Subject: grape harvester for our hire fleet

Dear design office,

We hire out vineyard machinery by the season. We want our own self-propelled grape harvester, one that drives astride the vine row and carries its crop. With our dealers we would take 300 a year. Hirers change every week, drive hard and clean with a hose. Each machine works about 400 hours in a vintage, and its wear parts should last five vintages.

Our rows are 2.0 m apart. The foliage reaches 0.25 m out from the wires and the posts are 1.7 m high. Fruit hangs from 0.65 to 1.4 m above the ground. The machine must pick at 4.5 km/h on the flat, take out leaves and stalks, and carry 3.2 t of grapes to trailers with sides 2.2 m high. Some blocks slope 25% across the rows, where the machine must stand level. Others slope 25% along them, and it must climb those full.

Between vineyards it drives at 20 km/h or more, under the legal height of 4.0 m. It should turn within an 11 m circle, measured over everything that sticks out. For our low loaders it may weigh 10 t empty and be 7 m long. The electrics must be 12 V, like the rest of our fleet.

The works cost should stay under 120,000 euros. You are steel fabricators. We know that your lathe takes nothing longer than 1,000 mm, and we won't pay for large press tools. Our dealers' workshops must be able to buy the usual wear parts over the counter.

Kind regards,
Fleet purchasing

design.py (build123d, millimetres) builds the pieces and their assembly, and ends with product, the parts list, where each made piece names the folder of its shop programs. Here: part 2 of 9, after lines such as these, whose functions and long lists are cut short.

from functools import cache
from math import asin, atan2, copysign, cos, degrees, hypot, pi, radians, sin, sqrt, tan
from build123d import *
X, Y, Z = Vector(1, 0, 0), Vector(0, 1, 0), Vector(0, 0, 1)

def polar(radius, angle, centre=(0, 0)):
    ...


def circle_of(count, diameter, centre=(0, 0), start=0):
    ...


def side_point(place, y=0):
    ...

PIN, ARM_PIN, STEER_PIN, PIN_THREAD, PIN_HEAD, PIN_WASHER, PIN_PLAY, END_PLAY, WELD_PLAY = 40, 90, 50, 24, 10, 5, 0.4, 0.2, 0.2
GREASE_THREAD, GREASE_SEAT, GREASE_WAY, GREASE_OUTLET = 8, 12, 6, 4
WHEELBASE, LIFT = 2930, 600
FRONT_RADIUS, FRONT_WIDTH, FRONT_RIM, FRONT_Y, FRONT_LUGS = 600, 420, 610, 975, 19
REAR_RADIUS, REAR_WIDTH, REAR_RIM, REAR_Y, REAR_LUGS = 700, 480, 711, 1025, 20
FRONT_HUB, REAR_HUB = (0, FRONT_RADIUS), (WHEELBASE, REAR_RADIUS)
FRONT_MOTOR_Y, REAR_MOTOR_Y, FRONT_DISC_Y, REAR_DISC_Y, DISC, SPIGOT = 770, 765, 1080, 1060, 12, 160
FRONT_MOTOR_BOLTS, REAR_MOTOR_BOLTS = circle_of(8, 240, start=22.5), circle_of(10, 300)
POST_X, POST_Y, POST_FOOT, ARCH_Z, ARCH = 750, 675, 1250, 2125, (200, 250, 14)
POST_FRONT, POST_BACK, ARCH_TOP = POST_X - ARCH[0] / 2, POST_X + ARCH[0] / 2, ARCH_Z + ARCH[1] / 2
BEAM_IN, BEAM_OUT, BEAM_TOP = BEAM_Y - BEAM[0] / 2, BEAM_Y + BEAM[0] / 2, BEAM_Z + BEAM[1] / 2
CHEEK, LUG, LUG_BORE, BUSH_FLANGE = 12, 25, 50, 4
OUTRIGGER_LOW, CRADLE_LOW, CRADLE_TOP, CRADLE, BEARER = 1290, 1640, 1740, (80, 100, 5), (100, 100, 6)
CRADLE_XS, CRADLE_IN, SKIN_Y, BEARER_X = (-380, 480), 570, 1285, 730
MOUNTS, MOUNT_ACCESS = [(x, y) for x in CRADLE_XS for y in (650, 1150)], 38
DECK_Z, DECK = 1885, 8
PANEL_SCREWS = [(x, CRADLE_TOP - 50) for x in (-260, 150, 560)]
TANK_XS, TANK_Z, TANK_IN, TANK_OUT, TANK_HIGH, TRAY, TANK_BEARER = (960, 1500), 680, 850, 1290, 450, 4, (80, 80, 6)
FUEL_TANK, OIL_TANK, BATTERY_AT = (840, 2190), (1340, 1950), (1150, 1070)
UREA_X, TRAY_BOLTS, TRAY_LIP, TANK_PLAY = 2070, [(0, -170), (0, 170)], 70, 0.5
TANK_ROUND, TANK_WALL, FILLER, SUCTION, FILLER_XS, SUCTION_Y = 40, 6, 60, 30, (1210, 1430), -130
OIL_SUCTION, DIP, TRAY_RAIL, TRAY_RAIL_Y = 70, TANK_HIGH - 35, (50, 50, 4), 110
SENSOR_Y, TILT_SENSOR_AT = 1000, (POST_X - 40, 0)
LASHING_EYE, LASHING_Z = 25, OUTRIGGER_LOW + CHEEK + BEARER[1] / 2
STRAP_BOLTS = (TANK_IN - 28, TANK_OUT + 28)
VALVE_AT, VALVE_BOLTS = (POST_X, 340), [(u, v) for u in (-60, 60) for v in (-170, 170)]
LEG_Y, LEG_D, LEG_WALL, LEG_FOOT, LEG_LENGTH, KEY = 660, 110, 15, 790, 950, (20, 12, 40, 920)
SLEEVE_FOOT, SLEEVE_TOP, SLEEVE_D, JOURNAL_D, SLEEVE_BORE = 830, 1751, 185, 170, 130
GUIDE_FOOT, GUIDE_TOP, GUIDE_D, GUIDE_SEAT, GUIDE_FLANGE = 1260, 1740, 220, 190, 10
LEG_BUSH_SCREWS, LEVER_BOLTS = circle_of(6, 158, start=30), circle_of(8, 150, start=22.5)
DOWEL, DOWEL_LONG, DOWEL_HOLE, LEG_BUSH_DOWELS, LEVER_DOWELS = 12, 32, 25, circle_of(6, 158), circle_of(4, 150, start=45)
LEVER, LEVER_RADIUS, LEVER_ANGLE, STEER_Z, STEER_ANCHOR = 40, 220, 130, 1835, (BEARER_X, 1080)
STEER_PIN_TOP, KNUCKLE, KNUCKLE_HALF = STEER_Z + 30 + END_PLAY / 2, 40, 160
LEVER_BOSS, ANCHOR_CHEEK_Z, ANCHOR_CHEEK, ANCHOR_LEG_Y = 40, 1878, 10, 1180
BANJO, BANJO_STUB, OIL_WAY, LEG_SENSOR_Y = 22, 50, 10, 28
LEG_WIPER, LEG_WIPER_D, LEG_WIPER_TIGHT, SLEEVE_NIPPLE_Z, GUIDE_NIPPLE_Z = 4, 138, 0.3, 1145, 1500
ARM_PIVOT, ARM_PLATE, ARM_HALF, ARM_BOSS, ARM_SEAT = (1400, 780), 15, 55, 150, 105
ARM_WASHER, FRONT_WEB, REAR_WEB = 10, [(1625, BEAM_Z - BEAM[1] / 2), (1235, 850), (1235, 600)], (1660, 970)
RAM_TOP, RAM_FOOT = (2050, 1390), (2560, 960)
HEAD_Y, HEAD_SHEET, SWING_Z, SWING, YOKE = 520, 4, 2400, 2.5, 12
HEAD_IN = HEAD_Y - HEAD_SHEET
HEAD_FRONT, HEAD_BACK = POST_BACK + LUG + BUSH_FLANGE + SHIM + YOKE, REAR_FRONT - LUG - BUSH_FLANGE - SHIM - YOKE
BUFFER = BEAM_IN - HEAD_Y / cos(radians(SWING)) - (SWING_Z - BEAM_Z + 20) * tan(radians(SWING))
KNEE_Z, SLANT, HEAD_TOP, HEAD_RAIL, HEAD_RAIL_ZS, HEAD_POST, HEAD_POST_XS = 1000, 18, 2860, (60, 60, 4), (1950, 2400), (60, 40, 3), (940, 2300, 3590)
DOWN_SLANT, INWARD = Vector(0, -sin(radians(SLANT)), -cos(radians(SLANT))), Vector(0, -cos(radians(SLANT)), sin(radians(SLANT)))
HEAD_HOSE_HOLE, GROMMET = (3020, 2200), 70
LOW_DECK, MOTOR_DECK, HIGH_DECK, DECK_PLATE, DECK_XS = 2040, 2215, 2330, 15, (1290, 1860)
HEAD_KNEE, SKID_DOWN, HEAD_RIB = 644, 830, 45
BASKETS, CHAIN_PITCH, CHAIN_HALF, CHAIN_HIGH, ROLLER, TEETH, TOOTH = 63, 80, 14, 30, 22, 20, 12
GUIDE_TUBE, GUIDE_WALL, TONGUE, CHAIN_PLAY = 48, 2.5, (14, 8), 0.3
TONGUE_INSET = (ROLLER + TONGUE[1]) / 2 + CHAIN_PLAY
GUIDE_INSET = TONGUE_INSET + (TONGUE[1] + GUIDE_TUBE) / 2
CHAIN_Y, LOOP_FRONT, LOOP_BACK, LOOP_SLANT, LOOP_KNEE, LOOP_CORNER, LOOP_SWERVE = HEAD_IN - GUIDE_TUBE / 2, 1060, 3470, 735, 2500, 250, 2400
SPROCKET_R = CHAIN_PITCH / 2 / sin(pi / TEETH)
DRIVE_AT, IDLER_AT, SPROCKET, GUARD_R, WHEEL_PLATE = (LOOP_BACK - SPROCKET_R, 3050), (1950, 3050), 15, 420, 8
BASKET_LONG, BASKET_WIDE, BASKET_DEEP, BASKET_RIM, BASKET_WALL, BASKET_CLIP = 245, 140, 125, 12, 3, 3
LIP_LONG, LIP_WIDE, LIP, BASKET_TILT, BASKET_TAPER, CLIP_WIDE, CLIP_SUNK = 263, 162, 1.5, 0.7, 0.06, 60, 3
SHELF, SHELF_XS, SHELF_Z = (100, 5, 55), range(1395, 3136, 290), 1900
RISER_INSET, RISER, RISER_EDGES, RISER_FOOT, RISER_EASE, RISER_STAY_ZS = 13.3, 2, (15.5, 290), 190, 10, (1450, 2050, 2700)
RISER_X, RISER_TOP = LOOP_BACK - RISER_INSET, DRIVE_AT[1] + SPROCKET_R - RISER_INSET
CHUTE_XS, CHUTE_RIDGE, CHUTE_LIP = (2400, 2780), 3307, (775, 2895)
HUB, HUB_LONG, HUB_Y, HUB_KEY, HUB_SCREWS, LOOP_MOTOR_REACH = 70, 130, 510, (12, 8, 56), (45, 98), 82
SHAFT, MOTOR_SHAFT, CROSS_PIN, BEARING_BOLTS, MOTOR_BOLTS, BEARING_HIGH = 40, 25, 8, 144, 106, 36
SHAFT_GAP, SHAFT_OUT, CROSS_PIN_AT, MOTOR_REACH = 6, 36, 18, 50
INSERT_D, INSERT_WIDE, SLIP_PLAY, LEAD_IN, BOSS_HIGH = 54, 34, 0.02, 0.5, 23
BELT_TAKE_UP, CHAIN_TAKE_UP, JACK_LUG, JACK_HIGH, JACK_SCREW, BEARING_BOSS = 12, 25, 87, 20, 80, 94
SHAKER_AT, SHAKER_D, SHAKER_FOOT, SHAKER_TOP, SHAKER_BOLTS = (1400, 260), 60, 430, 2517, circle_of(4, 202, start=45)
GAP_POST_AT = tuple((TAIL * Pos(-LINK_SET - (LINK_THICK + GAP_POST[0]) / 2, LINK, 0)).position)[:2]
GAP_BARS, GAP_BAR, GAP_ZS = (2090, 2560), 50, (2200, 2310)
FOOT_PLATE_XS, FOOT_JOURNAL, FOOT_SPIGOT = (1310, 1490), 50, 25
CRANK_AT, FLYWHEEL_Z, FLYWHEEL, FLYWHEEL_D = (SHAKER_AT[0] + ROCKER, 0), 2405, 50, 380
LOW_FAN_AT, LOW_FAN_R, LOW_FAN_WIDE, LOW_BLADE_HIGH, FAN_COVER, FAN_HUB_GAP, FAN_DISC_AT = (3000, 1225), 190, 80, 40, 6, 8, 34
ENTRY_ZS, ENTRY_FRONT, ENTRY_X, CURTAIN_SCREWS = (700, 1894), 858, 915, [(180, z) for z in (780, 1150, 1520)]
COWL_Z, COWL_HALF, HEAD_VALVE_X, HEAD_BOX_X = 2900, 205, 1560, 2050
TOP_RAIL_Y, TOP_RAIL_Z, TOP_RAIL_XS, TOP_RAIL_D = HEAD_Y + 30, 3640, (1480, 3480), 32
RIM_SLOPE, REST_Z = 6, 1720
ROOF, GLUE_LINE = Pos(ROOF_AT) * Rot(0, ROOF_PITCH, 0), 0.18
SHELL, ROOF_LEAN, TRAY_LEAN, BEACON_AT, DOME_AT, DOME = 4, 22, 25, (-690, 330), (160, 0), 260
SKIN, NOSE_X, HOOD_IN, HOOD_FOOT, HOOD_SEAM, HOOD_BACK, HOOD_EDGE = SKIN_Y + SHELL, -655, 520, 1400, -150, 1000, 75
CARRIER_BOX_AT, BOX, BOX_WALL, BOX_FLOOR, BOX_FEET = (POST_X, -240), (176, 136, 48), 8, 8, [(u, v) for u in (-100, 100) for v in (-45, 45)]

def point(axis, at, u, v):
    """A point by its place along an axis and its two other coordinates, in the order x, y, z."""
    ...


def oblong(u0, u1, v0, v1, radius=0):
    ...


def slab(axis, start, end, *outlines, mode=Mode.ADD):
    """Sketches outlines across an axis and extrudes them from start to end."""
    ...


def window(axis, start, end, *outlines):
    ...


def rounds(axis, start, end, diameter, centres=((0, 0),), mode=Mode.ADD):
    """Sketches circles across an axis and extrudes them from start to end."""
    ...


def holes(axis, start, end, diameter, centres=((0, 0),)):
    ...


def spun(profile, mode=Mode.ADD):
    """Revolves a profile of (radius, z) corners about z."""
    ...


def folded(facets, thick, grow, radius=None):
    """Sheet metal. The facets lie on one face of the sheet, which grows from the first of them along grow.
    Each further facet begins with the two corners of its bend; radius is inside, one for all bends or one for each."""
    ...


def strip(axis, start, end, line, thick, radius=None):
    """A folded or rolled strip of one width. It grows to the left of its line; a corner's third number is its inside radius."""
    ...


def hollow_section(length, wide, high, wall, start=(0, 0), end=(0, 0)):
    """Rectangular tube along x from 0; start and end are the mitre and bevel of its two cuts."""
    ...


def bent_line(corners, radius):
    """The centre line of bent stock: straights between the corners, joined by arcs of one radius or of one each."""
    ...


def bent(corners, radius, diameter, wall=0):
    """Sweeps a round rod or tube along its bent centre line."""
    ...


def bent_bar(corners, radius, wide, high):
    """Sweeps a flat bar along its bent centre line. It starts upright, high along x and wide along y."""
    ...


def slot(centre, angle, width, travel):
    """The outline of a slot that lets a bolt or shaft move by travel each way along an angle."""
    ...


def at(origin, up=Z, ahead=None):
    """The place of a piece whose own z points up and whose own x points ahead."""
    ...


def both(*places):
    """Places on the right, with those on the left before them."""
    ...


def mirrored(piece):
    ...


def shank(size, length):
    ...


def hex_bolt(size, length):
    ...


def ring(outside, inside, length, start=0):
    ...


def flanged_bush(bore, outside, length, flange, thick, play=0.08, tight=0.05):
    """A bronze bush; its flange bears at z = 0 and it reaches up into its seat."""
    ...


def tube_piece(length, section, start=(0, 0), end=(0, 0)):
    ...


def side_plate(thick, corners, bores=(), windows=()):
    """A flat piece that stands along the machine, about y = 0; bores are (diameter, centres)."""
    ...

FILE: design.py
def outrigger_plate(low, front, bolt_hole):
    with BuildPart() as part:
        slab("Z", low, low + CHEEK, [(front, CRADLE_IN - 15, 20), (-170, CRADLE_IN - 15), (-90, LEG_Y - 140, 60), (120, LEG_Y - 140, 60), (250, CRADLE_IN - 15), (POST_FRONT, CRADLE_IN - 15), (POST_FRONT, LEG_Y + 135), (front, LEG_Y + 135, 20)])
        holes("Z", low, low + CHEEK, GUIDE_D + WELD_PLAY, [(0, LEG_Y)])
        holes("Z", low, low + CHEEK, bolt_hole, [place for place in MOUNTS[::2] if place[0] > front])
    return part.part


def make_lower_outrigger():
    return outrigger_plate(OUTRIGGER_LOW, -200, 60)


def make_upper_outrigger():
    return outrigger_plate(CRADLE_LOW - CHEEK, CRADLE_XS[0] - 55, MOUNT_ACCESS)


def make_outrigger_web():
    return side_plate(10, oblong(80, POST_FRONT, OUTRIGGER_LOW + CHEEK, CRADLE_LOW - CHEEK), windows=[oblong(260, 480, 1400, 1530, 50)])


def make_leg_guide():
    """Grease fills the room between its two bushes and leaves through them."""
    r, seat, bore, length = GUIDE_D / 2, GUIDE_SEAT / 2, 90, GUIDE_TOP - GUIDE_FOOT
    with BuildPart() as part:
        spun([(seat + 1, 0), (r - 1, 0), (r, 1), (r, length - 1), (r - 1, length), (seat + 1, length), (seat, length - 1), (seat, length - 72), (bore, length - 72), (bore, 72), (seat, 72), (seat, 1)])
        holes("X", -r, 0, GREASE_THREAD, [(0, GUIDE_NIPPLE_Z - GUIDE_FOOT)])
    return part.part


def make_guide_bush():
    return flanged_bush(JOURNAL_D, GUIDE_SEAT, 60, 204, GUIDE_FLANGE, play=0.15, tight=0.08)


def make_deck_bearer():
    start = POST_Y + ARCH[1] / 2
    with BuildPart() as part:
        hollow_section(SKIN_Y - start, *BEARER)
        holes("Z", -BEARER[1], BEARER[1], STEER_PIN + PIN_PLAY, [(STEER_ANCHOR[1] - start, 0)])
    return part.part


def make_anchor_cheek():
    """Holds the anchor pin's upper end, from the front post."""
    post, end, low = POST_Y + ARCH[1] / 2, ANCHOR_LEG_Y + CHEEK + 10, ANCHOR_CHEEK_Z
    with BuildPart() as part:
        slab("Z", low, low + ANCHOR_CHEEK, [(POST_FRONT + 25, post), (POST_BACK - 25, post), (BEARER_X + 55, end, 10), (BEARER_X - 55, end, 10)])
        holes("Z", low, low + ANCHOR_CHEEK, STEER_PIN + PIN_PLAY, [STEER_ANCHOR])
    return part.part


def make_anchor_leg():
    return side_plate(CHEEK, oblong(BEARER_X - 38, BEARER_X + 38, CRADLE_TOP, ANCHOR_CHEEK_Z))


def make_lashing_arm():
    return tube_piece(-GUIDE_D / 2 - (NOSE_X + SHELL + 6 + LASHING_EYE), BEARER)


def make_cradle_rail():
    start = CRADLE_XS[0] - CRADLE[0] / 2
    with BuildPart() as part:
        hollow_section(BEARER_X - BEARER[0] / 2 - start, *CRADLE)
        holes("Y", -CRADLE[0], CRADLE[0], 8, [(x - start, 0) for x, _ in PANEL_SCREWS])
        holes("Z", -CRADLE[1], 0, 8, [(x - start, 0) for x, _ in PANEL_SCREWS])
    return part.part


def make_cradle_tube():
    with BuildPart() as part:
        hollow_section(SKIN_Y - CRADLE[0] - CRADLE_IN, *CRADLE)
        for end, bore in ((CRADLE[1], 17.5), (-CRADLE[1], MOUNT_ACCESS)):
            holes("Z", 0, end, bore, [(y - CRADLE_IN, 0) for _, y in MOUNTS[:2]])
    return part.part


def make_isolator():
    high = DECK_Z - CRADLE_TOP
    with BuildPart() as part:
        spun([(0, 0), (39, 0), (39, 40), (48, 50), (40, 75), (48, 100), (40, high - 10), (45, high - 8), (45, high), (0, high)])
        holes("Z", 0, 30, 16)
        holes("Z", high - 30, high, 16)
    return part.part


def make_tank_bearer():
    start = BEAM_OUT + CHEEK
    with BuildPart() as part:
        hollow_section(TANK_OUT + 55 - start, *TANK_BEARER)
        holes("Z", 0, TANK_BEARER[1], 10, [(y - start, 0) for y in STRAP_BOLTS])
        holes("Z", -TANK_BEARER[1], 0, 10, [(SENSOR_Y - start, 0)])
    return part.part


def make_tank_tray():
    half, front, back = (TANK_OUT - TANK_IN) / 2 - 10, FUEL_TANK[0] - TRAY - TANK_PLAY, FUEL_TANK[1] + TRAY + TANK_PLAY
    with BuildPart() as part:
        strip("Y", -half, half, [(front, TANK_Z + TRAY_LIP), (front, TANK_Z), (back, TANK_Z), (back, TANK_Z + TRAY_LIP)], TRAY)
        holes("Z", TANK_Z, TANK_Z + TRAY, 9, [(x, v) for x in (BATTERY_AT[0], UREA_X) for _, v in TRAY_BOLTS])
    return part.part


def make_tray_rail():
    return tube_piece(FUEL_TANK[1] - TANK_XS[1] - TANK_BEARER[0] / 2, TRAY_RAIL)


def make_tank_stop():
    with BuildPart() as part:
        slab("X", -TRAY / 2, TRAY / 2, [(-120, 0), (120, 0), (100, TRAY_LIP, 15), (-100, TRAY_LIP, 15)])
    return part.part


def make_buffer():
    with BuildPart() as part:
        spun([(0, 0), (40, 0), (40, 10), (28, BUFFER, 8), (0, BUFFER)])
        shank(12, 16)
    return part.part


def make_hopper_rest():
    with BuildPart() as part:
        spun([(0, 0), (40, 0), (40, 10), (34, REST_Z - BEAM_TOP, 8), (0, REST_Z - BEAM_TOP)])
        shank(12, 16)
    return part.part


def make_tail_lamp():
    with BuildPart() as part:
        slab("Z", 0, 45, oblong(-55, 55, -55, 55, 25))
        shank(10, 14)
    return part.part


# ---------------------------------------------------------------- front legs
def make_steering_sleeve():
    """Grease stands on the leg bush, and each stroke of the leg draws it down."""
    r, journal, bore, step, length = SLEEVE_D / 2, JOURNAL_D / 2, SLEEVE_BORE / 2, GUIDE_FOOT - GUIDE_FLANGE - SLEEVE_FOOT, SLEEVE_TOP - SLEEVE_FOOT
    with BuildPart() as part:
        spun([(bore + 1, 0), (r - 1, 0), (r, 1), (r, step), (journal, step), (journal, length - 1), (journal - 1, length), (bore, length), (bore, 1)])
        holes("Z", 0, 28, 10, LEG_BUSH_SCREWS)
        holes("Z", length - 28, length, 10, LEVER_BOLTS)
        holes("Z", 0, DOWEL_HOLE, DOWEL, LEG_BUSH_DOWELS)
        holes("Z", length - DOWEL_HOLE, length, DOWEL, LEVER_DOWELS)
        holes("X", -r, 0, GREASE_THREAD, [(0, SLEEVE_NIPPLE_Z - SLEEVE_FOOT)])
    return part.part


def make_leg_bush():
    with BuildPart() as part:
        add(flanged_bush(LEG_D, SLEEVE_BORE, 300, 180, 12, play=0.2, tight=-0.4))
        window("Z", -12, 300, oblong(0, LEG_D / 2 + KEY[1] / 2 + 0.5, -KEY[0] / 2 - 0.1, KEY[0] / 2 + 0.1))
        holes("Z", -12, 0, 11, LEG_BUSH_SCREWS)
        holes("Z", -12, 0, DOWEL, LEG_BUSH_DOWELS)
        holes("Z", -12, LEG_WIPER - 12, LEG_WIPER_D)
    return part.part


def make_leg_wiper():
    """Bonded into the leg bush's mouth; it presses on the leg and on its key."""
    with BuildPart() as part:
        add(ring(LEG_WIPER_D - 2 * GLUE_LINE, LEG_D - 2 * LEG_WIPER_TIGHT, LEG_WIPER))
        window("Z", 0, LEG_WIPER, oblong(0, (LEG_D + KEY[1]) / 2 - LEG_WIPER_TIGHT, LEG_WIPER_TIGHT - KEY[0] / 2, KEY[0] / 2 - LEG_WIPER_TIGHT))
    return part.part


def key_outline(width, start, end):
    return oblong(-width / 2, width / 2, start, end, width / 2)


def make_leg():
    with BuildPart() as part:
        add(ring(LEG_D, LEG_D - 2 * LEG_WALL, LEG_LENGTH))
        window("X", LEG_D / 2 - KEY[1] / 2, LEG_D, key_outline(KEY[0], *KEY[2:]))
    return part.part


def parallel_key(shaft, width, high, start, end):
    with BuildPart() as part:
        slab("X", (shaft - high) / 2, (shaft + high) / 2, key_outline(width, start, end))
    return part.part


def make_steering_lever():
    """The right one; turned over, it serves on the left."""
    with BuildPart() as part:
        slab("Z", 0, LEVER, [(-100, -125, 95), (LEVER_RADIUS + 52, -44, 48), (LEVER_RADIUS + 52, 44, 48), (-100, 125, 95)])
        holes("Z", 0, LEVER, STEER_PIN + PIN_PLAY, [(LEVER_RADIUS, 0)])
        holes("Z", 0, LEVER, 22)
        for diameter, centres in ((11, LEVER_BOLTS), (DOWEL, LEVER_DOWELS)):
            holes("Z", 0, LEVER, diameter, [polar(hypot(u, v), degrees(atan2(v, u)) - LEVER_ANGLE) for u, v in centres])
    return part.part


def make_dowel():
    """m6: tight in its reamed holes."""
    r = DOWEL / 2 + 0.01
    with BuildPart() as part:
        spun([(0, 0), (r - 0.5, 0), (r, 1.5), (r, DOWEL_LONG - 1.5), (r - 0.5, DOWEL_LONG), (0, DOWEL_LONG)])
    return part.part


def make_lever_boss():
    return ring(80, STEER_PIN + PIN_PLAY, LEVER_BOSS)


def make_banjo_eye():
    """Its ring groove leads the oil from the hose stub into the hollow bolt."""
    with BuildPart() as part:
        rounds("Z", 0, BANJO, 40)
        rounds("X", -BANJO_STUB, 0, 15, [(0, BANJO / 2)])
        holes("Z", 0, BANJO, 20.2)
        holes("Z", 5, BANJO - 5, 28)
        holes("X", -BANJO_STUB, 0, OIL_WAY, [(0, BANJO / 2)])
    return part.part


def make_banjo_bolt():
    length = BANJO + LEVER + 30
    with BuildPart() as part:
        add(hex_bolt(20, length))
        holes("Z", -length, -5, OIL_WAY)
        holes("X", -20, 20, OIL_WAY - 2, [(0, -BANJO / 2)])
    return part.part


def make_knuckle_top():
    half, face = KNUCKLE_HALF + 20, FRONT_MOTOR_Y - LEG_Y - 20
    with BuildPart() as part:
        slab("Z", -KNUCKLE, 0, [(face, -half), (face, half), (-85, half, 20), (-85, -half, 20)])
        holes("Z", -KNUCKLE, 0, 22)
        holes("Z", -KNUCKLE, 0, 12, [(-LEG_SENSOR_Y, 0)])
    return part.part


def make_knuckle_plate():
    half = KNUCKLE_HALF + 20
    return side_plate(20, [(-half, -half, 150), (half, -half, 150), (half, LEG_FOOT - FRONT_RADIUS + 12, 10), (-half, LEG_FOOT - FRONT_RADIUS + 12, 10)], [(200.6, [(0, 0)]), (17.5, FRONT_MOTOR_BOLTS)])


def make_knuckle_gusset():
    with BuildPart() as part:
        slab("Y", -CHEEK / 2, CHEEK / 2, [(0, 0), (160, 0), (160, -25), (25, -210), (0, -210)])
    return part.part


def make_leg_barrel():
    with BuildPart() as part:
        spun([(0, 0), (37.5, 0), (37.5, 850), (22.6, 850), (22.6, 790), (31.5, 790), (31.5, 60), (0, 60)])
        holes("Z", 0, 40, 20)
    return part.part


def make_leg_rod():
    """Hollow: the oil goes down through it and under the piston. The machine's weight draws the leg in."""
    top = SLEEVE_TOP - LEG_FOOT
    with BuildPart() as part:
        spun([(0, 65), (31.4, 65), (31.4, 125), (22.5, 125), (22.5, top), (0, top)])
        holes("Z", top - 40, top, 20)
        holes("Z", 65, top, OIL_WAY)
    return part.part


# ---------------------------------------------------------------- rear arms
def arm_plate(bores):
    (x, z), (u, v), (a, b) = ARM_PIVOT, REAR_HUB, RAM_FOOT
    corners = [(x - 115, z - 108, 105), (u + 220, v - 250, 205), (u + 220, v + 220, 205), (a + 140, v + 220), (a + 60, b + 55, 50), (a - 55, b + 55, 50), (a - 130, v + 205), (x - 115, z + 112, 105)]
    return side_plate(ARM_PLATE, corners, [(ARM_BOSS + WELD_PLAY, [ARM_PIVOT]), (PIN + PIN_PLAY, [RAM_FOOT]), *bores])


def make_outer_arm_plate():
    return arm_plate([(250.6, [REAR_HUB]), (22, [(WHEELBASE + u, REAR_RADIUS + v) for u, v in REAR_MOTOR_BOLTS])])


def make_inner_arm_plate():
    return arm_plate([(350, [REAR_HUB])])


def make_arm_band():
    (x, z), (u, v), half = ARM_PIVOT, REAR_HUB, ARM_HALF - ARM_PLATE
    with BuildPart() as part:
        strip("Y", -half, half, [(x + 90, z + 85), (u + 192, v + 194, 180), (u + 192, v - 218, 180), (x + 90, z - 92)], 8)
    return part.part


def make_arm_boss():
    r, seat = ARM_BOSS / 2, ARM_SEAT / 2
    with BuildPart() as part:
        spun([(seat + 1, -ARM_HALF), (r - 1, -ARM_HALF), (r, 1 - ARM_HALF), (r, ARM_HALF - 1), (r - 1, ARM_HALF), (seat + 1, ARM_HALF), (seat, ARM_HALF - 1), (seat, 1 - ARM_HALF)])
        holes("X", -r, 0, 8)
    return part.part


def make_arm_bush():
    return flanged_bush(ARM_PIN, ARM_SEAT, 50, 130, 4.5, play=0.15)


def make_arm_washer():
    return ring(120, 25, ARM_WASHER)


# ---------------------------------------------------------------- wheels
def wheel_motor(back, back_length, flange, length, bolts, size):
    """A radial-piston motor's housing; its flange bears at z = 0."""
    with BuildPart() as part:
        spun([(0, -back_length), (back / 2 - 15, -back_length), (back / 2, 15 - back_length), (back / 2, 0), (flange / 2, 0), (flange / 2, 110), (110, 140), (95, length), (55.1, length), (55.1, 105), (back / 2 - 10, 105), (back / 2 - 10, 15), (0, 15)])
        holes("Z", 0, 40, size, bolts)
    return part.part


def wheel_hub(block, length, studs):
    """Its cylinder block, shaft and wheel flange, whose face lies at z = length."""
    with BuildPart() as part:
        spun([(0, 16), (block / 2, 16), (block / 2, 104), (55, 104), (55, length - 40), (140, length - 40), (140, length), (SPIGOT / 2, length), (SPIGOT / 2, length + 22), (60, length + 40), (0, length + 40)])
        holes("Z", length - 40, length, 20, studs)
    return part.part


def wheel_rim(diameter, width, disc, studs):
    """A drop-centre rim about z, with its dished disc from z = disc."""
    r, half = diameter / 2, 0.39 * width
    barrel = [(r + 26, -half - 7), (r + 26, -half), (r, -half), (r, 45 - half), (r - 22, 70 - half), (r - 22, half - 70), (r, half - 45), (r, half), (r + 26, half), (r + 26, half + 7), (r - 7, half + 7), (r - 7, half - 42), (r - 29, half - 67)]
    dish = [(r - 29, 30), (175, disc + DISC), (SPIGOT / 2 + 0.2, disc + DISC), (SPIGOT / 2 + 0.2, disc), (172, disc), (r - 29, 16)]
    with BuildPart() as part:
        spun([*barrel, *dish, (r - 29, 67 - half), (r - 7, 42 - half), (r - 7, -half - 7)])
        holes("Z", disc, disc + DISC, 22, studs)
    return part.part


def tyre(radius, width, rim, lugs):
    """A traction tyre about z, with two staggered rows of angled bars."""
    seat, bead, half, base = rim / 2, 0.39 * width, width / 2, radius - 45
    outer = [(seat, bead), (seat + 28, bead), (seat + 85, half - 2, 70), (base - 65, half - 12), (base, half - 12)]
    inner = [(base - 22, half - 60), (base - 58, half - 34), (seat + 90, half - 28), (seat + 30, bead - 26), (seat, bead - 30)]

    def flipped(corners):
        return [(c[0], -c[1], *c[2:]) for c in corners[::-1]]

    with BuildPart() as bar:
        slab("X", base - 60, radius + 5, [(-165, 4), (-122, 4), (-40, 0.5 * half), (22, half), (-22, half), (-75, 0.56 * half)])
        with Locations(Rot(0, 0, 180)):
            Cylinder(radius, width + 10, mode=Mode.INTERSECT)
            Cylinder(base - 10, 2 * half - 36, mode=Mode.SUBTRACT)
        split(bisect_by=Plane((radius - 30, 0, half), z_dir=(1, 0, 0.6)), keep=Keep.BOTTOM)
    rows = [bar.part, mirror(bar.part, Plane.XY)]
    with BuildPart() as part:
        spun([*outer, *flipped(outer), *flipped(inner), *inner])
        add([row.rotate(Axis.Z, (k + side / 2) * 360 / lugs) for side, row in enumerate(rows) for k in range(lugs)])
    return part.part


# ---------------------------------------------------------------- tanks
def tank_body(span, skin):
    """A rotomoulded tank along x about its middle, less a skin; it stands on z = 0."""
    length, half = span[1] - span[0], (TANK_OUT - TANK_IN) / 2
    with BuildPart() as part:
        slab("Z", skin, TANK_HIGH - skin, oblong(skin - length / 2, length / 2 - skin, skin - half, half - skin))
        fillet(part.edges(), TANK_ROUND - skin)
    return part.part


def tank(span, filler, ports):
    """ports are the holes of its dip tubes: diameter, and place across from the filler."""
    middle = sum(span) / 2
    with BuildPart() as part:
        add(tank_body(span, 0))
        add(tank_body(span, TANK_WALL), mode=Mode.SUBTRACT)
        for diameter, y in ((FILLER, 0), *ports):
            holes("Z", TANK_HIGH - TANK_WALL, TANK_HIGH, diameter, [(filler - middle, y)])
    return part.part


def make_fuel_tank():
    return tank(FUEL_TANK, FILLER_XS[0], [(SUCTION, -SUCTION_Y)])


def make_oil_tank():
    return tank(OIL_TANK, FILLER_XS[1], [(OIL_SUCTION, SUCTION_Y), (OIL_SUCTION, -SUCTION_Y)])


def tank_fitting(bore, head, high):
    with BuildPart() as part:
        spun([(0, -14), (bore / 2 - 0.1, -14), (bore / 2 - 0.1, 0), (head / 2, 0), (head / 2, high, 6), (0, high)])
    return part.part


def dip_tube(bore, head):
    """A fitting in a tank's roof whose tube ends just above the floor."""
    r = bore / 2 - 0.1
    with BuildPart() as part:
        spun([(r - 3, -DIP), (r, -DIP), (r, 0), (head / 2, 0), (head / 2, 20, 6), (r - 3, 20)])
    return part.part


def make_tank_strap():
    half, top, thick = (TANK_OUT - TANK_IN) / 2, TRAY + TANK_HIGH, 3
    with BuildPart() as part:
        strip("X", -20, 20, [(-half - 48, 0), (-half, 0), (-half, top, TANK_ROUND), (half, top, TANK_ROUND), (half, 0), (half + 48, 0)], thick)
        holes("Z", 0, thick, 11, [(0, y - (TANK_IN + TANK_OUT) / 2) for y in STRAP_BOLTS])
    return part.part


def make_battery():
    with BuildPart() as part:
        slab("Z", 0, 200, oblong(-110, 110, -205, 205, 10))
        rounds("Z", 200, 222, 20, [(60, -160), (-60, -160)])
        holes("Z", 0, 20, 8, TRAY_BOLTS)
    return part.part


def make_urea_tank():
    with BuildPart() as part:
        slab("Z", 0, 440, oblong(-110, 110, -215, 215, 30))
        rounds("Z", 440, 460, 60, [(40, 150)])
        holes("Z", 0, 20, 8, TRAY_BOLTS)
    return part.part


def valve_block(sections):
    """A stack of proportional valve sections along y, with a solenoid at each end of each spool."""
    rows = [(k - (sections - 1) / 2) * 300 / sections for k in range(sections)]
    with BuildPart() as part:
        slab("Z", 0, 12, oblong(-75, 75, -185, 185, 8))
        slab("Z", 12, 120, oblong(-50, 50, -152, 152))
        rounds("X", -92, 92, 27, [(y, 70) for y in rows])
        rounds("Z", 120, 140, 22, [(x, y) for x in (-25, 25) for y in rows])
        holes("Z", 0, 12, 11, VALVE_BOLTS)
    return part.part


# ---------------------------------------------------------------- head frame
def on_slant(x, down, y=CHAIN_Y):
    """A point of the head's slanted lower part, on the plane that meets the upright plane y."""
    return Vector(x, y, KNEE_Z - (y - CHAIN_Y) * tan(radians(SLANT / 2))) + DOWN_SLANT * down


def make_yoke():
    half = [(230, 2010, 60), (330, 1900), (HEAD_Y + 70, 1900, 10), (HEAD_Y + 70, 2450, 30), (210, 2540, 30)]
    with BuildPart() as part:
        slab("X", 0, YOKE, [*half, *((-c[0], *c[1:]) for c in half[::-1])])
        holes("X", 0, YOKE, PIN + PIN_PLAY, [(0, SWING_Z)])
        window("X", 0, YOKE, oblong(130, 400, 2130, 2330, 50), oblong(-400, -130, 2130, 2330, 50))
    return part.part


def make_right_head_side():
    low = LOOP_SLANT + 130
    knee = on_slant(HEAD_BACK, 0, HEAD_IN), on_slant(HEAD_FRONT, 0, HEAD_IN)
    top = [(HEAD_FRONT, 2560), (1330, 2960), (CHUTE_XS[0] - 3, 2960), (CHUTE_XS[0] - 3, HEAD_TOP), (CHUTE_XS[1] + 3, HEAD_TOP), (CHUTE_XS[1] + 3, 2960), (HEAD_BACK, 2960)]
    skirt = [on_slant(x, down, HEAD_IN) for x, down in ((HEAD_FRONT, low - 140), (HEAD_FRONT + 140, low), (HEAD_BACK - 260, low), (HEAD_BACK - 50, low - 220))]
    with BuildPart() as part:
        folded([[*knee, *(side_point(p, HEAD_IN) for p in top)], [*knee, *skirt]], HEAD_SHEET, Y, HEAD_KNEE)
        holes("Y", HEAD_IN, HEAD_Y, 220, [LOW_FAN_AT])
        holes("Y", HEAD_IN, HEAD_Y, GROMMET, [HEAD_HOSE_HOLE])
        holes("Y", HEAD_IN, HEAD_Y, GAP_BAR + PIN_PLAY, [(GAP_POST_AT[0], z) for z in GAP_BARS])
        holes("Y", HEAD_IN, HEAD_Y, 44, [(GAP_POST_AT[0], z) for z in GAP_ZS])
        window("Y", HEAD_IN, HEAD_Y, oblong(1500, 1800, 2450, 2680, 40))
    return part.part


def make_left_head_side():
    return mirrored(make_right_head_side())


def make_head_rail():
    return tube_piece(HEAD_BACK - HEAD_FRONT, HEAD_RAIL)


def make_head_post():
    return tube_piece(HEAD_RAIL_ZS[0] - HEAD_RAIL[1] / 2 - KNEE_Z - 100, HEAD_POST, (0, -45))


def make_skid():
    return tube_piece(HEAD_BACK - HEAD_FRONT - 420, HEAD_RAIL, (0, -45), (0, 45))


def make_head_rib():
    """Follows the side sheet from its rail down to the skid, behind the shaker's foot."""
    top, edges = HEAD_RAIL_ZS[0] - HEAD_RAIL[1] / 2, []
    for out in (0, HEAD_RIB):
        knee = on_slant(0, 0, HEAD_Y + out)
        foot = on_slant(0, SKID_DOWN - HEAD_RAIL[1] / 2 - (HEAD_RAIL[0] / 2 - out) * tan(radians(SLANT / 2)), HEAD_Y + out)
        edges.append([(knee.Y, top), (knee.Y, knee.Z, HEAD_KNEE + HEAD_SHEET + out), (foot.Y, foot.Z)])
    with BuildPart() as part:
        slab("X", -CHEEK / 2, CHEEK / 2, [*edges[0], *edges[1][::-1]])
    return part.part


def shaker_deck(bores):
    shafts = [(SHAKER_AT[0], s * SHAKER_AT[1]) for s in (-1, 1)]
    with BuildPart() as part:
        slab("Z", 0, DECK_PLATE, oblong(*DECK_XS, -HEAD_IN, HEAD_IN))
        window("Z", 0, DECK_PLATE, *(oblong(DECK_XS[0] - 50, x + SHAKER_D / 2 + 3, y - SHAKER_D / 2 - 3, y + SHAKER_D / 2 + 3, SHAKER_D / 2 + 3) for x, y in shafts))
        holes("Z", 0, DECK_PLATE, 16, [(x + u, y + v) for x, y in shafts for u, v in SHAKER_BOLTS])
        window("Z", 0, DECK_PLATE, *(oblong(1600, 1790, s * 170, s * 440, 40) for s in (-1, 1)))
        for diameter, centres in bores:
            holes("Z", 0, DECK_PLATE, diameter, centres)
    return part.part


def make_lower_deck():
    return shaker_deck([(220, [CRANK_AT])])


def crank_bolts():
    return [(CRANK_AT[0] + u, CRANK_AT[1] + v) for u, v in SHAKER_BOLTS]


def make_upper_deck():
    return shaker_deck([(83, [CRANK_AT]), (16, crank_bolts())])


def make_motor_deck():
    """Carries the shaker motor below and the crankshaft's lower bearing above."""
    with BuildPart() as part:
        slab("Z", 0, DECK_PLATE, oblong(CRANK_AT[0] - 95, CRANK_AT[0] + 95, -HEAD_IN, HEAD_IN))
        holes("Z", 0, DECK_PLATE, 83, [CRANK_AT])
        holes("Z", 0, DECK_PLATE, 12, circle_of(2, MOTOR_BOLTS, CRANK_AT))
        holes("Z", 0, DECK_PLATE, 16, crank_bolts())
    return part.part


def foot_level():
    """The top of the guide rail's lower run."""
    return on_slant(0, LOOP_SLANT - GUIDE_INSET).Z + GUIDE_TUBE / 2

def make_foot_plate():
    """Carries the bearing under a shaker shaft. It lies on the guide rail, with its end at own +x bevelled to the side sheet."""
    half, lean = (FOOT_PLATE_XS[1] - FOOT_PLATE_XS[0]) / 2, tan(radians(SLANT))
    side = HEAD_IN - (on_slant(0, 0, HEAD_IN).Z - foot_level() - CHEEK / 2) * lean - SHAKER_AT[1]
    with BuildPart() as part:
        slab("Y", -half, half, [(-55, -CHEEK / 2), (side - lean * CHEEK / 2, -CHEEK / 2), (side + lean * CHEEK / 2, CHEEK / 2), (-55, CHEEK / 2)])
        holes("Z", -CHEEK, CHEEK, 58)
        holes("Z", -CHEEK, CHEEK, 10, circle_of(2, BEARING_BOLTS, start=90))
    return part.part


def wheel_plate(centre, front, back, bores, slots=()):
    x, z = centre
    corners = [(x - front, HEAD_TOP + 20), (x + back, HEAD_TOP + 20), (x + back, z + GUARD_R + 8, 405), (x - front, z + GUARD_R + 8, 405)]
    return side_plate(WHEEL_PLATE, corners, bores, slots)


def make_idler_plate():
    slots = [slot(IDLER_AT, 90, SHAFT + 16, CHAIN_TAKE_UP), *(slot(bolt, 90, 11, CHAIN_TAKE_UP) for bolt in circle_of(2, BEARING_BOLTS, IDLER_AT))]
    return wheel_plate(IDLER_AT, GUARD_R + 8, GUARD_R + 8, [], slots)


def make_jack_lug():
    """Stands on a frame plate behind an idler's bearing, which lies toward +x."""
    with BuildPart() as part:
        slab("X", -CHEEK, 0, [(-16, 0), (16, 0), (16, BEARING_HIGH, 8), (-16, BEARING_HIGH, 8)])
        holes("X", -CHEEK, 0, 10, [(0, JACK_HIGH)])
    return part.part


def make_drive_plate():
    return wheel_plate(DRIVE_AT, GUARD_R - 5, GUARD_R + 8, [(83, [DRIVE_AT]), (10, [*circle_of(2, BEARING_BOLTS, DRIVE_AT), *circle_of(2, MOTOR_BOLTS, DRIVE_AT, 90)])])


def make_loop_guard():
    with BuildPart() as part:
        strip("Y", -150, 150, [(-GUARD_R + 30, GUARD_R - 6), (GUARD_R - 6, GUARD_R - 6, GUARD_R - 16), (GUARD_R - 6, -80)], 2)
    return part.part


def make_idler_guard():
    slope = degrees(atan2(IDLER_AT[1] + SPROCKET_R - LOOP_KNEE, loop_corners()[4][0].X - LOOP_FRONT))
    corner = (-(GUARD_R - 6) * tan(radians(slope / 2)), GUARD_R - 6)
    with BuildPart() as part:
        strip("Y", -150, 150, [polar(-420, slope, corner), (*corner, GUARD_R - 16), (260, GUARD_R - 6)], 2)
    return part.part


def make_chute():
    (front, back), (lip, low) = CHUTE_XS, CHUTE_LIP
    with BuildPart() as part:
        strip("X", front, back, [(-lip, low), (0, CHUTE_RIDGE, 12), (lip, low)], 2)
    return part.part


def make_chute_cheek():
    """It reaches up to the baskets' mouths; the hoses pass through its window, under the chute's ridge."""
    lip, low = CHUTE_LIP
    half = [(HEAD_Y + 20, HEAD_TOP), (lip, low - 20), (lip, low + 70), (CHAIN_Y - 22, RISER_TOP - RISER), (190, RISER_TOP - RISER)]
    with BuildPart() as part:
        slab("X", 0, 3, [*half, (0, CHUTE_RIDGE + 40, 40), *((-y, z) for y, z in half[::-1])])
        window("X", 0, 3, oblong(-210, 210, COWL_Z + 12, 3120, 30))
    return part.part


def make_cowl():
    with BuildPart() as part:
        strip("Y", -COWL_HALF, COWL_HALF, [(HEAD_FRONT + 3.5, 2510), (1330, COWL_Z), (CHUTE_XS[0] - 3, COWL_Z)], 5)
        holes("Z", COWL_Z, COWL_Z + 5, 10, [(HEAD_VALVE_X + u, v) for u, v in VALVE_BOLTS])
        holes("Z", COWL_Z, COWL_Z + 5, 6, [(HEAD_BOX_X + v, u) for u, v in BOX_FEET])
    return part.part


def top_rail_line():
    front, back = TOP_RAIL_XS
    foot = HEAD_RAIL_ZS[1] + HEAD_RAIL[1] / 2
    return [(front - 330, 0, foot), (front - 330, 0, 3300), (front, 0, TOP_RAIL_Z), (back + 130, 0, TOP_RAIL_Z), (back + 130, 0, foot)]


def make_top_rail():
    with BuildPart() as part:
        bent(top_rail_line(), 100, TOP_RAIL_D, 2)
    return part.part


def make_rail_tie():
    with BuildPart() as part:
        slab("X", -3, 3, oblong(-TOP_RAIL_Y - 30, TOP_RAIL_Y + 30, 0, 34, 6))
        holes("X", -3, 3, TOP_RAIL_D + 0.1, [(-TOP_RAIL_Y, 0), (TOP_RAIL_Y, 0)])
    return part.part


def make_right_entry_guide():
    low, high = ENTRY_ZS
    line = [(ENTRY_FRONT, 465), (ENTRY_FRONT, 320), (ENTRY_X, 215), (ENTRY_X, 155)]
    with BuildPart() as part:
        strip("Z", low, high, line, 2)
        holes("X", ENTRY_X - 5, ENTRY_X + 5, 6.6, CURTAIN_SCREWS)
    return part.part


def make_left_entry_guide():
    return mirrored(make_right_entry_guide())


def entry_cap(side):
    """Closes one end of an entry guide, and reaches the head's side sheet at y = side."""
    with BuildPart() as part:
        slab("Z", 0, 6, [(ENTRY_FRONT - 5, 290), (ENTRY_X - 8, 180), (ENTRY_X + 10, 180), (ENTRY_X + 10, side), (HEAD_FRONT - 1, side), (HEAD_FRONT - 1, 472), (ENTRY_FRONT - 5, 472)])
    return part.part


def make_upper_entry_cap():
    return entry_cap(HEAD_IN)


def make_lower_entry_cap():
    knee = on_slant(0, 0, HEAD_IN)
    return entry_cap(HEAD_IN - (knee.Z - ENTRY_ZS[0] + 6) * tan(radians(SLANT)))


def make_right_nose():
    top, low = ENTRY_ZS[0] - 6.1, 250
    with BuildPart() as part:
        front = [(ENTRY_FRONT, y, z) for y, z in ((300, top), (450, top), (330, low), (200, low))]
        folded([front, [front[0], front[3], (ENTRY_X, 95, low), (ENTRY_X, 195, top)]], 2, X)
    return part.part


def make_left_nose():
    return mirrored(make_right_nose())


def make_curtain():
    with BuildPart() as part:
        slab("X", 0, 5, [(15, 705), (200, 705), (200, 1700), (170, 1700), (15, 1450)])
        holes("X", 0, 5, 6.6, CURTAIN_SCREWS)
    return part.part


# ---------------------------------------------------------------- basket loops
def loop_corners(inset=0):
    """The corners of the right chain's line, each with its radius, from the lower front on round the rear; inset moves the lower part inward."""
    front, back, top = LOOP_FRONT + inset, LOOP_BACK - inset, DRIVE_AT[1] + SPROCKET_R
    run, rise = IDLER_AT[0] - LOOP_FRONT, IDLER_AT[1] - LOOP_KNEE
    slope = atan2(rise, run) + asin(SPROCKET_R / hypot(run, rise))
    return [
        (on_slant(front, LOOP_SLANT - inset), LOOP_CORNER - inset),
        (on_slant(back, LOOP_SLANT - inset), LOOP_CORNER - inset),
        (on_slant(back, 0), LOOP_SWERVE),
        (Vector(back, CHAIN_Y, top), SPROCKET_R),
        (Vector(IDLER_AT[0] - SPROCKET_R * tan(slope / 2), CHAIN_Y, top), SPROCKET_R),
        (Vector(front, CHAIN_Y, LOOP_KNEE), LOOP_CORNER),
        (on_slant(front, 0), LOOP_SWERVE),
    ]


@cache
def chain_pins():
    """Each pin of the right chain: its middle and its direction toward the row."""
    corners, radii = zip(*loop_corners())
    start = (corners[0] + corners[1]) / 2
    edges = bent_line([start, *corners[1:], corners[0], start], [*radii[1:], radii[0]])
    step, pins, run = sum(edge.length for edge in edges) / (2 * BASKETS), [], 0
    for k, edge in enumerate(edges):
        while len(pins) * step < run + edge.length - 1e-6:
            share = (len(pins) * step - run) / edge.length
            way = edge.tangent_at(share)
            swerving = k in (3, len(edges) - 4)
            pins.append((edge.position_at(share), X.cross(way) * copysign(1, way.Z) if swerving else INWARD if k < 3 or k > len(edges) - 4 else -Y))
        run += edge.length
    return pins


def link_places():
    """Each link's place: x along the chain, y toward the row, and the inside of the loop toward -z."""
    pins, places = chain_pins(), []
    for (a, u), (b, v) in zip(pins, [*pins[1:], pins[0]]):
        way = (b - a).normalized()
        places.append(Location(Plane((a + b) / 2, way, way.cross(u + v))))
    return places


@cache
def make_right_chain():
    plates = []
    for k, place in enumerate(link_places()):
        outer = CHAIN_HALF - 3 * (k % 2 == 0)
        for side in (-1, 1):
            plates.append(place * Solid.make_box(CHAIN_PITCH + 16, 3.2, CHAIN_HIGH, Plane((-CHAIN_PITCH / 2 - 8, side * (outer - 1.6) - 1.6, -CHAIN_HIGH / 2))))
    back, rim = CHAIN_HALF + BASKET_CLIP, CLIP_SUNK - BASKET_RIM
    with BuildPart() as clip:
        slab("X", -CLIP_WIDE / 2, CLIP_WIDE / 2, [(CHAIN_HALF - 1, 12), (CHAIN_HALF - 1, rim - 2.5), (back + BASKET_WALL + 2, rim - 2.5), (back + BASKET_WALL + 2, 8), (back + BASKET_WALL - 0.3, 8), (back + BASKET_WALL - 0.3, rim), (back + 0.3, rim), (back + 0.3, 12)])
    plates += [place * clip.part for place in link_places()[1::2]]
    # The few rollers that lie between the sprockets' teeth are left undrawn
    free = [(middle, way) for middle, way in chain_pins() if all((middle - side_point(centre, CHAIN_Y)).length > SPROCKET_R + TOOTH + ROLLER / 2 + 1 for centre in (DRIVE_AT, IDLER_AT))]
    pins = [Solid.make_cylinder(ROLLER / 2, 2 * CHAIN_HALF - 3, Plane(middle - way * (CHAIN_HALF - 1.5), z_dir=way)) for middle, way in free]
    with BuildPart() as part:
        add(plates[0].fuse(*plates[1:], *pins))
    return part.part


def make_left_chain():
    return mirrored(make_right_chain())


def basket_places():
    """Each basket's back lies on an outer link; its own y points along the chain and its mouth looks along z."""
    return [place * Location(Plane((0, CHAIN_HALF + BASKET_CLIP, 0), Y, -Z)) * Rot(-BASKET_TILT, 0, 0) for place in link_places()[1::2]]


def basket_body(skin, top):
    """The pocket from its back at x = 0 to its blunt tip, less a skin."""
    half = BASKET_WIDE / 2
    with BuildPart() as part:
        slab("Z", skin - BASKET_DEEP, top, oblong(-20, BASKET_LONG + 20, -half - 20, half + 20))
        for origin, normal in basket_walls():
            split(bisect_by=Plane(Vector(origin) - Vector(normal).normalized() * skin, z_dir=normal), keep=Keep.BOTTOM)
    return part.part


def basket_walls():
    half = BASKET_WIDE / 2
    return [*(((0, s * half, 0), (BASKET_TAPER, s, -0.22)) for s in (-1, 1)), ((BASKET_LONG, 0, 0), (1, 0, -1.1)), ((0, 0, 0), (-1, 0, -0.01))]


def basket_outside():
    with BuildPart() as part:
        add(basket_body(0, BASKET_RIM))
        slab("Z", BASKET_RIM - LIP, BASKET_RIM, oblong(0.5, LIP_LONG, -LIP_WIDE / 2, LIP_WIDE / 2, 3))
    return part.part


def clip_notch():
    return oblong(-1, 2 * BASKET_WALL, -CLIP_WIDE / 2 - 1, CLIP_WIDE / 2 + 1)


def make_basket():
    with BuildPart() as part:
        add(basket_outside())
        add(basket_body(BASKET_WALL, BASKET_RIM), mode=Mode.SUBTRACT)
        window("Z", BASKET_RIM - CLIP_SUNK - 0.5, BASKET_RIM, clip_notch())
    return part.part


def make_right_riser():
    """The sheet that the baskets' lips wipe on their way up. Its foot is narrow, so that trunks and posts pass."""
    root, tip = RISER_EDGES
    down, centre = LOOP_SLANT - RISER_INSET, (CHAIN_Y - LOOP_SWERVE, KNEE_Z + LOOP_SWERVE * tan(radians(SLANT / 2)))
    swerves = [[point("X", RISER_X, *polar(LOOP_SWERVE - edge, -SLANT * k / 6, centre)) for k in range(7)] for edge in RISER_EDGES]
    top = [Vector(RISER_X, CHAIN_Y - edge, RISER_TOP) for edge in RISER_EDGES]
    foot = [on_slant(RISER_X, down) + INWARD * edge for edge in (root, RISER_FOOT)]
    upright = [top[1], top[0], *swerves[0], *foot, foot[1] - DOWN_SLANT * (LOOP_CORNER + 10), *swerves[1][::-1]]
    end = [p - X * (RISER_X - CHUTE_XS[1] + 20) for p in top]
    heel = [p - X * (LOOP_CORNER + 50) for p in foot]
    lead_in = [p - X * 45 - DOWN_SLANT * 30 + INWARD * aside for p, aside in zip(heel, (14, 0))]
    ease = RISER_EASE - RISER_INSET - RISER
    with BuildPart() as part:
        folded([upright, [*top, *end[::-1]], [*foot, *heel[::-1]], [*heel, *lead_in[::-1]]], RISER, -X, [SPROCKET_R + ease, LOOP_CORNER + ease, 3])
    return part.part


def make_left_riser():
    return mirrored(make_right_riser())


def make_riser_stay():
    """Reaches round the guide rail to the side sheet; its slanted edge turns canes aside."""
    face, rail = RISER_X - RISER, LOOP_BACK - GUIDE_INSET - GUIDE_TUBE / 2 - 8
    flat = [(x, y, 0) for x, y in ((face, 225), (face, 460), (rail, 460), (rail, HEAD_IN), (rail - 105, HEAD_IN), (rail - 105, 490), (face - 25, 225))]
    with BuildPart() as part:
        folded([flat, [flat[3], flat[4], (rail - 105, HEAD_IN, 60), (rail, HEAD_IN, 60)]], 5, Z)
    return part.part


def guide_rail_line(inset=GUIDE_INSET):
    (a, _), (b, _), (c, _), *_, (d, _) = loop_corners(inset)
    return [d + Z * 1000, d, a, b, c, c + Z * 1000], [LOOP_SWERVE, *[LOOP_CORNER - inset] * 2, LOOP_SWERVE]


def make_guide_rail():
    with BuildPart() as part:
        bent(*guide_rail_line(), GUIDE_TUBE, GUIDE_WALL)
    return part.part


def chain_guide(line):
    """A bar that runs between the chain's plates. One on each side of the rollers holds the chain captive and upright."""
    with BuildPart() as part:
        bent_bar(*line, *TONGUE)
    return part.part


def make_inner_chain_guide():
    return chain_guide(guide_rail_line(TONGUE_INSET))


def make_outer_chain_guide():
    return chain_guide(guide_rail_line(-TONGUE_INSET))


def make_knee_chain_guide():
    return chain_guide(knee_rail_line(TONGUE_INSET))


def make_guide_shelf():
    """An angle that carries the outer chain guide from the side sheet; own x points toward the row."""
    long, thick, flange = SHELF
    with BuildPart() as part:
        strip("Y", -long / 2, long / 2, [(-GUIDE_TUBE / 2, flange), (-GUIDE_TUBE / 2, 0), (TONGUE[0] / 2 + 8, 0)], thick)
    return part.part


def shelf_places():
    """Under the lower run, and behind the slanted and the upright straight at each end."""
    out = TONGUE_INSET + TONGUE[1] / 2
    down = (LOOP_SLANT - LOOP_CORNER + LOOP_SWERVE * tan(radians(SLANT / 2))) / 2
    places = [at(on_slant(x, LOOP_SLANT + out), DOWN_SLANT, INWARD) for x in SHELF_XS]
    for x, way in ((LOOP_FRONT - out, -X), (LOOP_BACK + out, X)):
        places += [at(on_slant(x, down), way, INWARD), at((x, CHAIN_Y, SHELF_Z), way, -Y)]
    return both(*places)


def knee_rail_line(inset=GUIDE_INSET):
    way = (loop_corners()[4][0] - loop_corners()[5][0]).normalized()
    corner = Vector(LOOP_FRONT + inset, 0, LOOP_KNEE - inset * tan(radians(way.get_angle(Z) / 2)))
    return [corner - Z * 280, corner, corner + way * 400], LOOP_CORNER - inset


def make_knee_rail():
    with BuildPart() as part:
        bent(*knee_rail_line(), GUIDE_TUBE, GUIDE_WALL)
    return part.part


def make_sprocket():
    half, root, tip = 180 / TEETH, SPROCKET_R - ROLLER / 2, SPROCKET_R + TOOTH
    tooth = [(root, -0.7 * half), (tip, -0.3 * half), (tip, 0.3 * half), (root, 0.7 * half)]
    with BuildPart() as part:
        slab("Z", -SPROCKET / 2, SPROCKET / 2, [polar(r, 2 * half * k + a) for k in range(TEETH) for r, a in tooth])
        holes("Z", -SPROCKET, SPROCKET, HUB + WELD_PLAY)
        holes("Z", -SPROCKET, SPROCKET, 120, circle_of(5, 290))
    return part.part


def make_sprocket_hub():
    """Keyed and held by two set screws. Beside the motor it also couples the motor's shaft to the drive shaft."""
    r, bore = HUB / 2, SHAFT / 2 + 0.02
    with BuildPart() as part:
        spun([(bore + 1, 0), (r - 1, 0), (r, 1), (r, HUB_LONG - 1), (r - 1, HUB_LONG), (bore + 1, HUB_LONG), (bore, HUB_LONG - 1), (bore, 1)])
        window("Z", 0, HUB_LONG, oblong(0, SHAFT / 2 + HUB_KEY[1] / 2 + 0.3, -HUB_KEY[0] / 2, HUB_KEY[0] / 2))
        holes("X", -r, 0, 10, [(0, z) for z in HUB_SCREWS])
    return part.part


def bright_bar(diameter, length):
    """Bright bar, h9, along z, with a lead-in at each end."""
    r = diameter / 2
    spun([(0, 0), (r - LEAD_IN, 0), (r, LEAD_IN), (r, length - LEAD_IN), (r - LEAD_IN, length), (0, length)])


def shaft(length, driven):
    """Bright bar along z; a driven one takes the motor's shaft at z = 0 and a cross pin a little above."""
    with BuildPart() as part:
        bright_bar(SHAFT, length)
        if driven:
            holes("Z", 0, 50, MOTOR_SHAFT)
            holes("X", -SHAFT, SHAFT, CROSS_PIN, [(0, CROSS_PIN_AT)])
    return part.part


def loop_shaft_start(driven):
    """The y of its right end: the drive shaft begins where the motor's shaft ends."""
    return HEAD_Y + WHEEL_PLATE + (-LOOP_MOTOR_REACH - 2 if driven else SHAFT_OUT)


def loop_keyseats(driven):
    low = HUB_Y - HUB_LONG + 4
    return [(z, z + HUB_KEY[2]) for z in (loop_shaft_start(driven) - low - HUB_KEY[2], loop_shaft_start(driven) + low)]
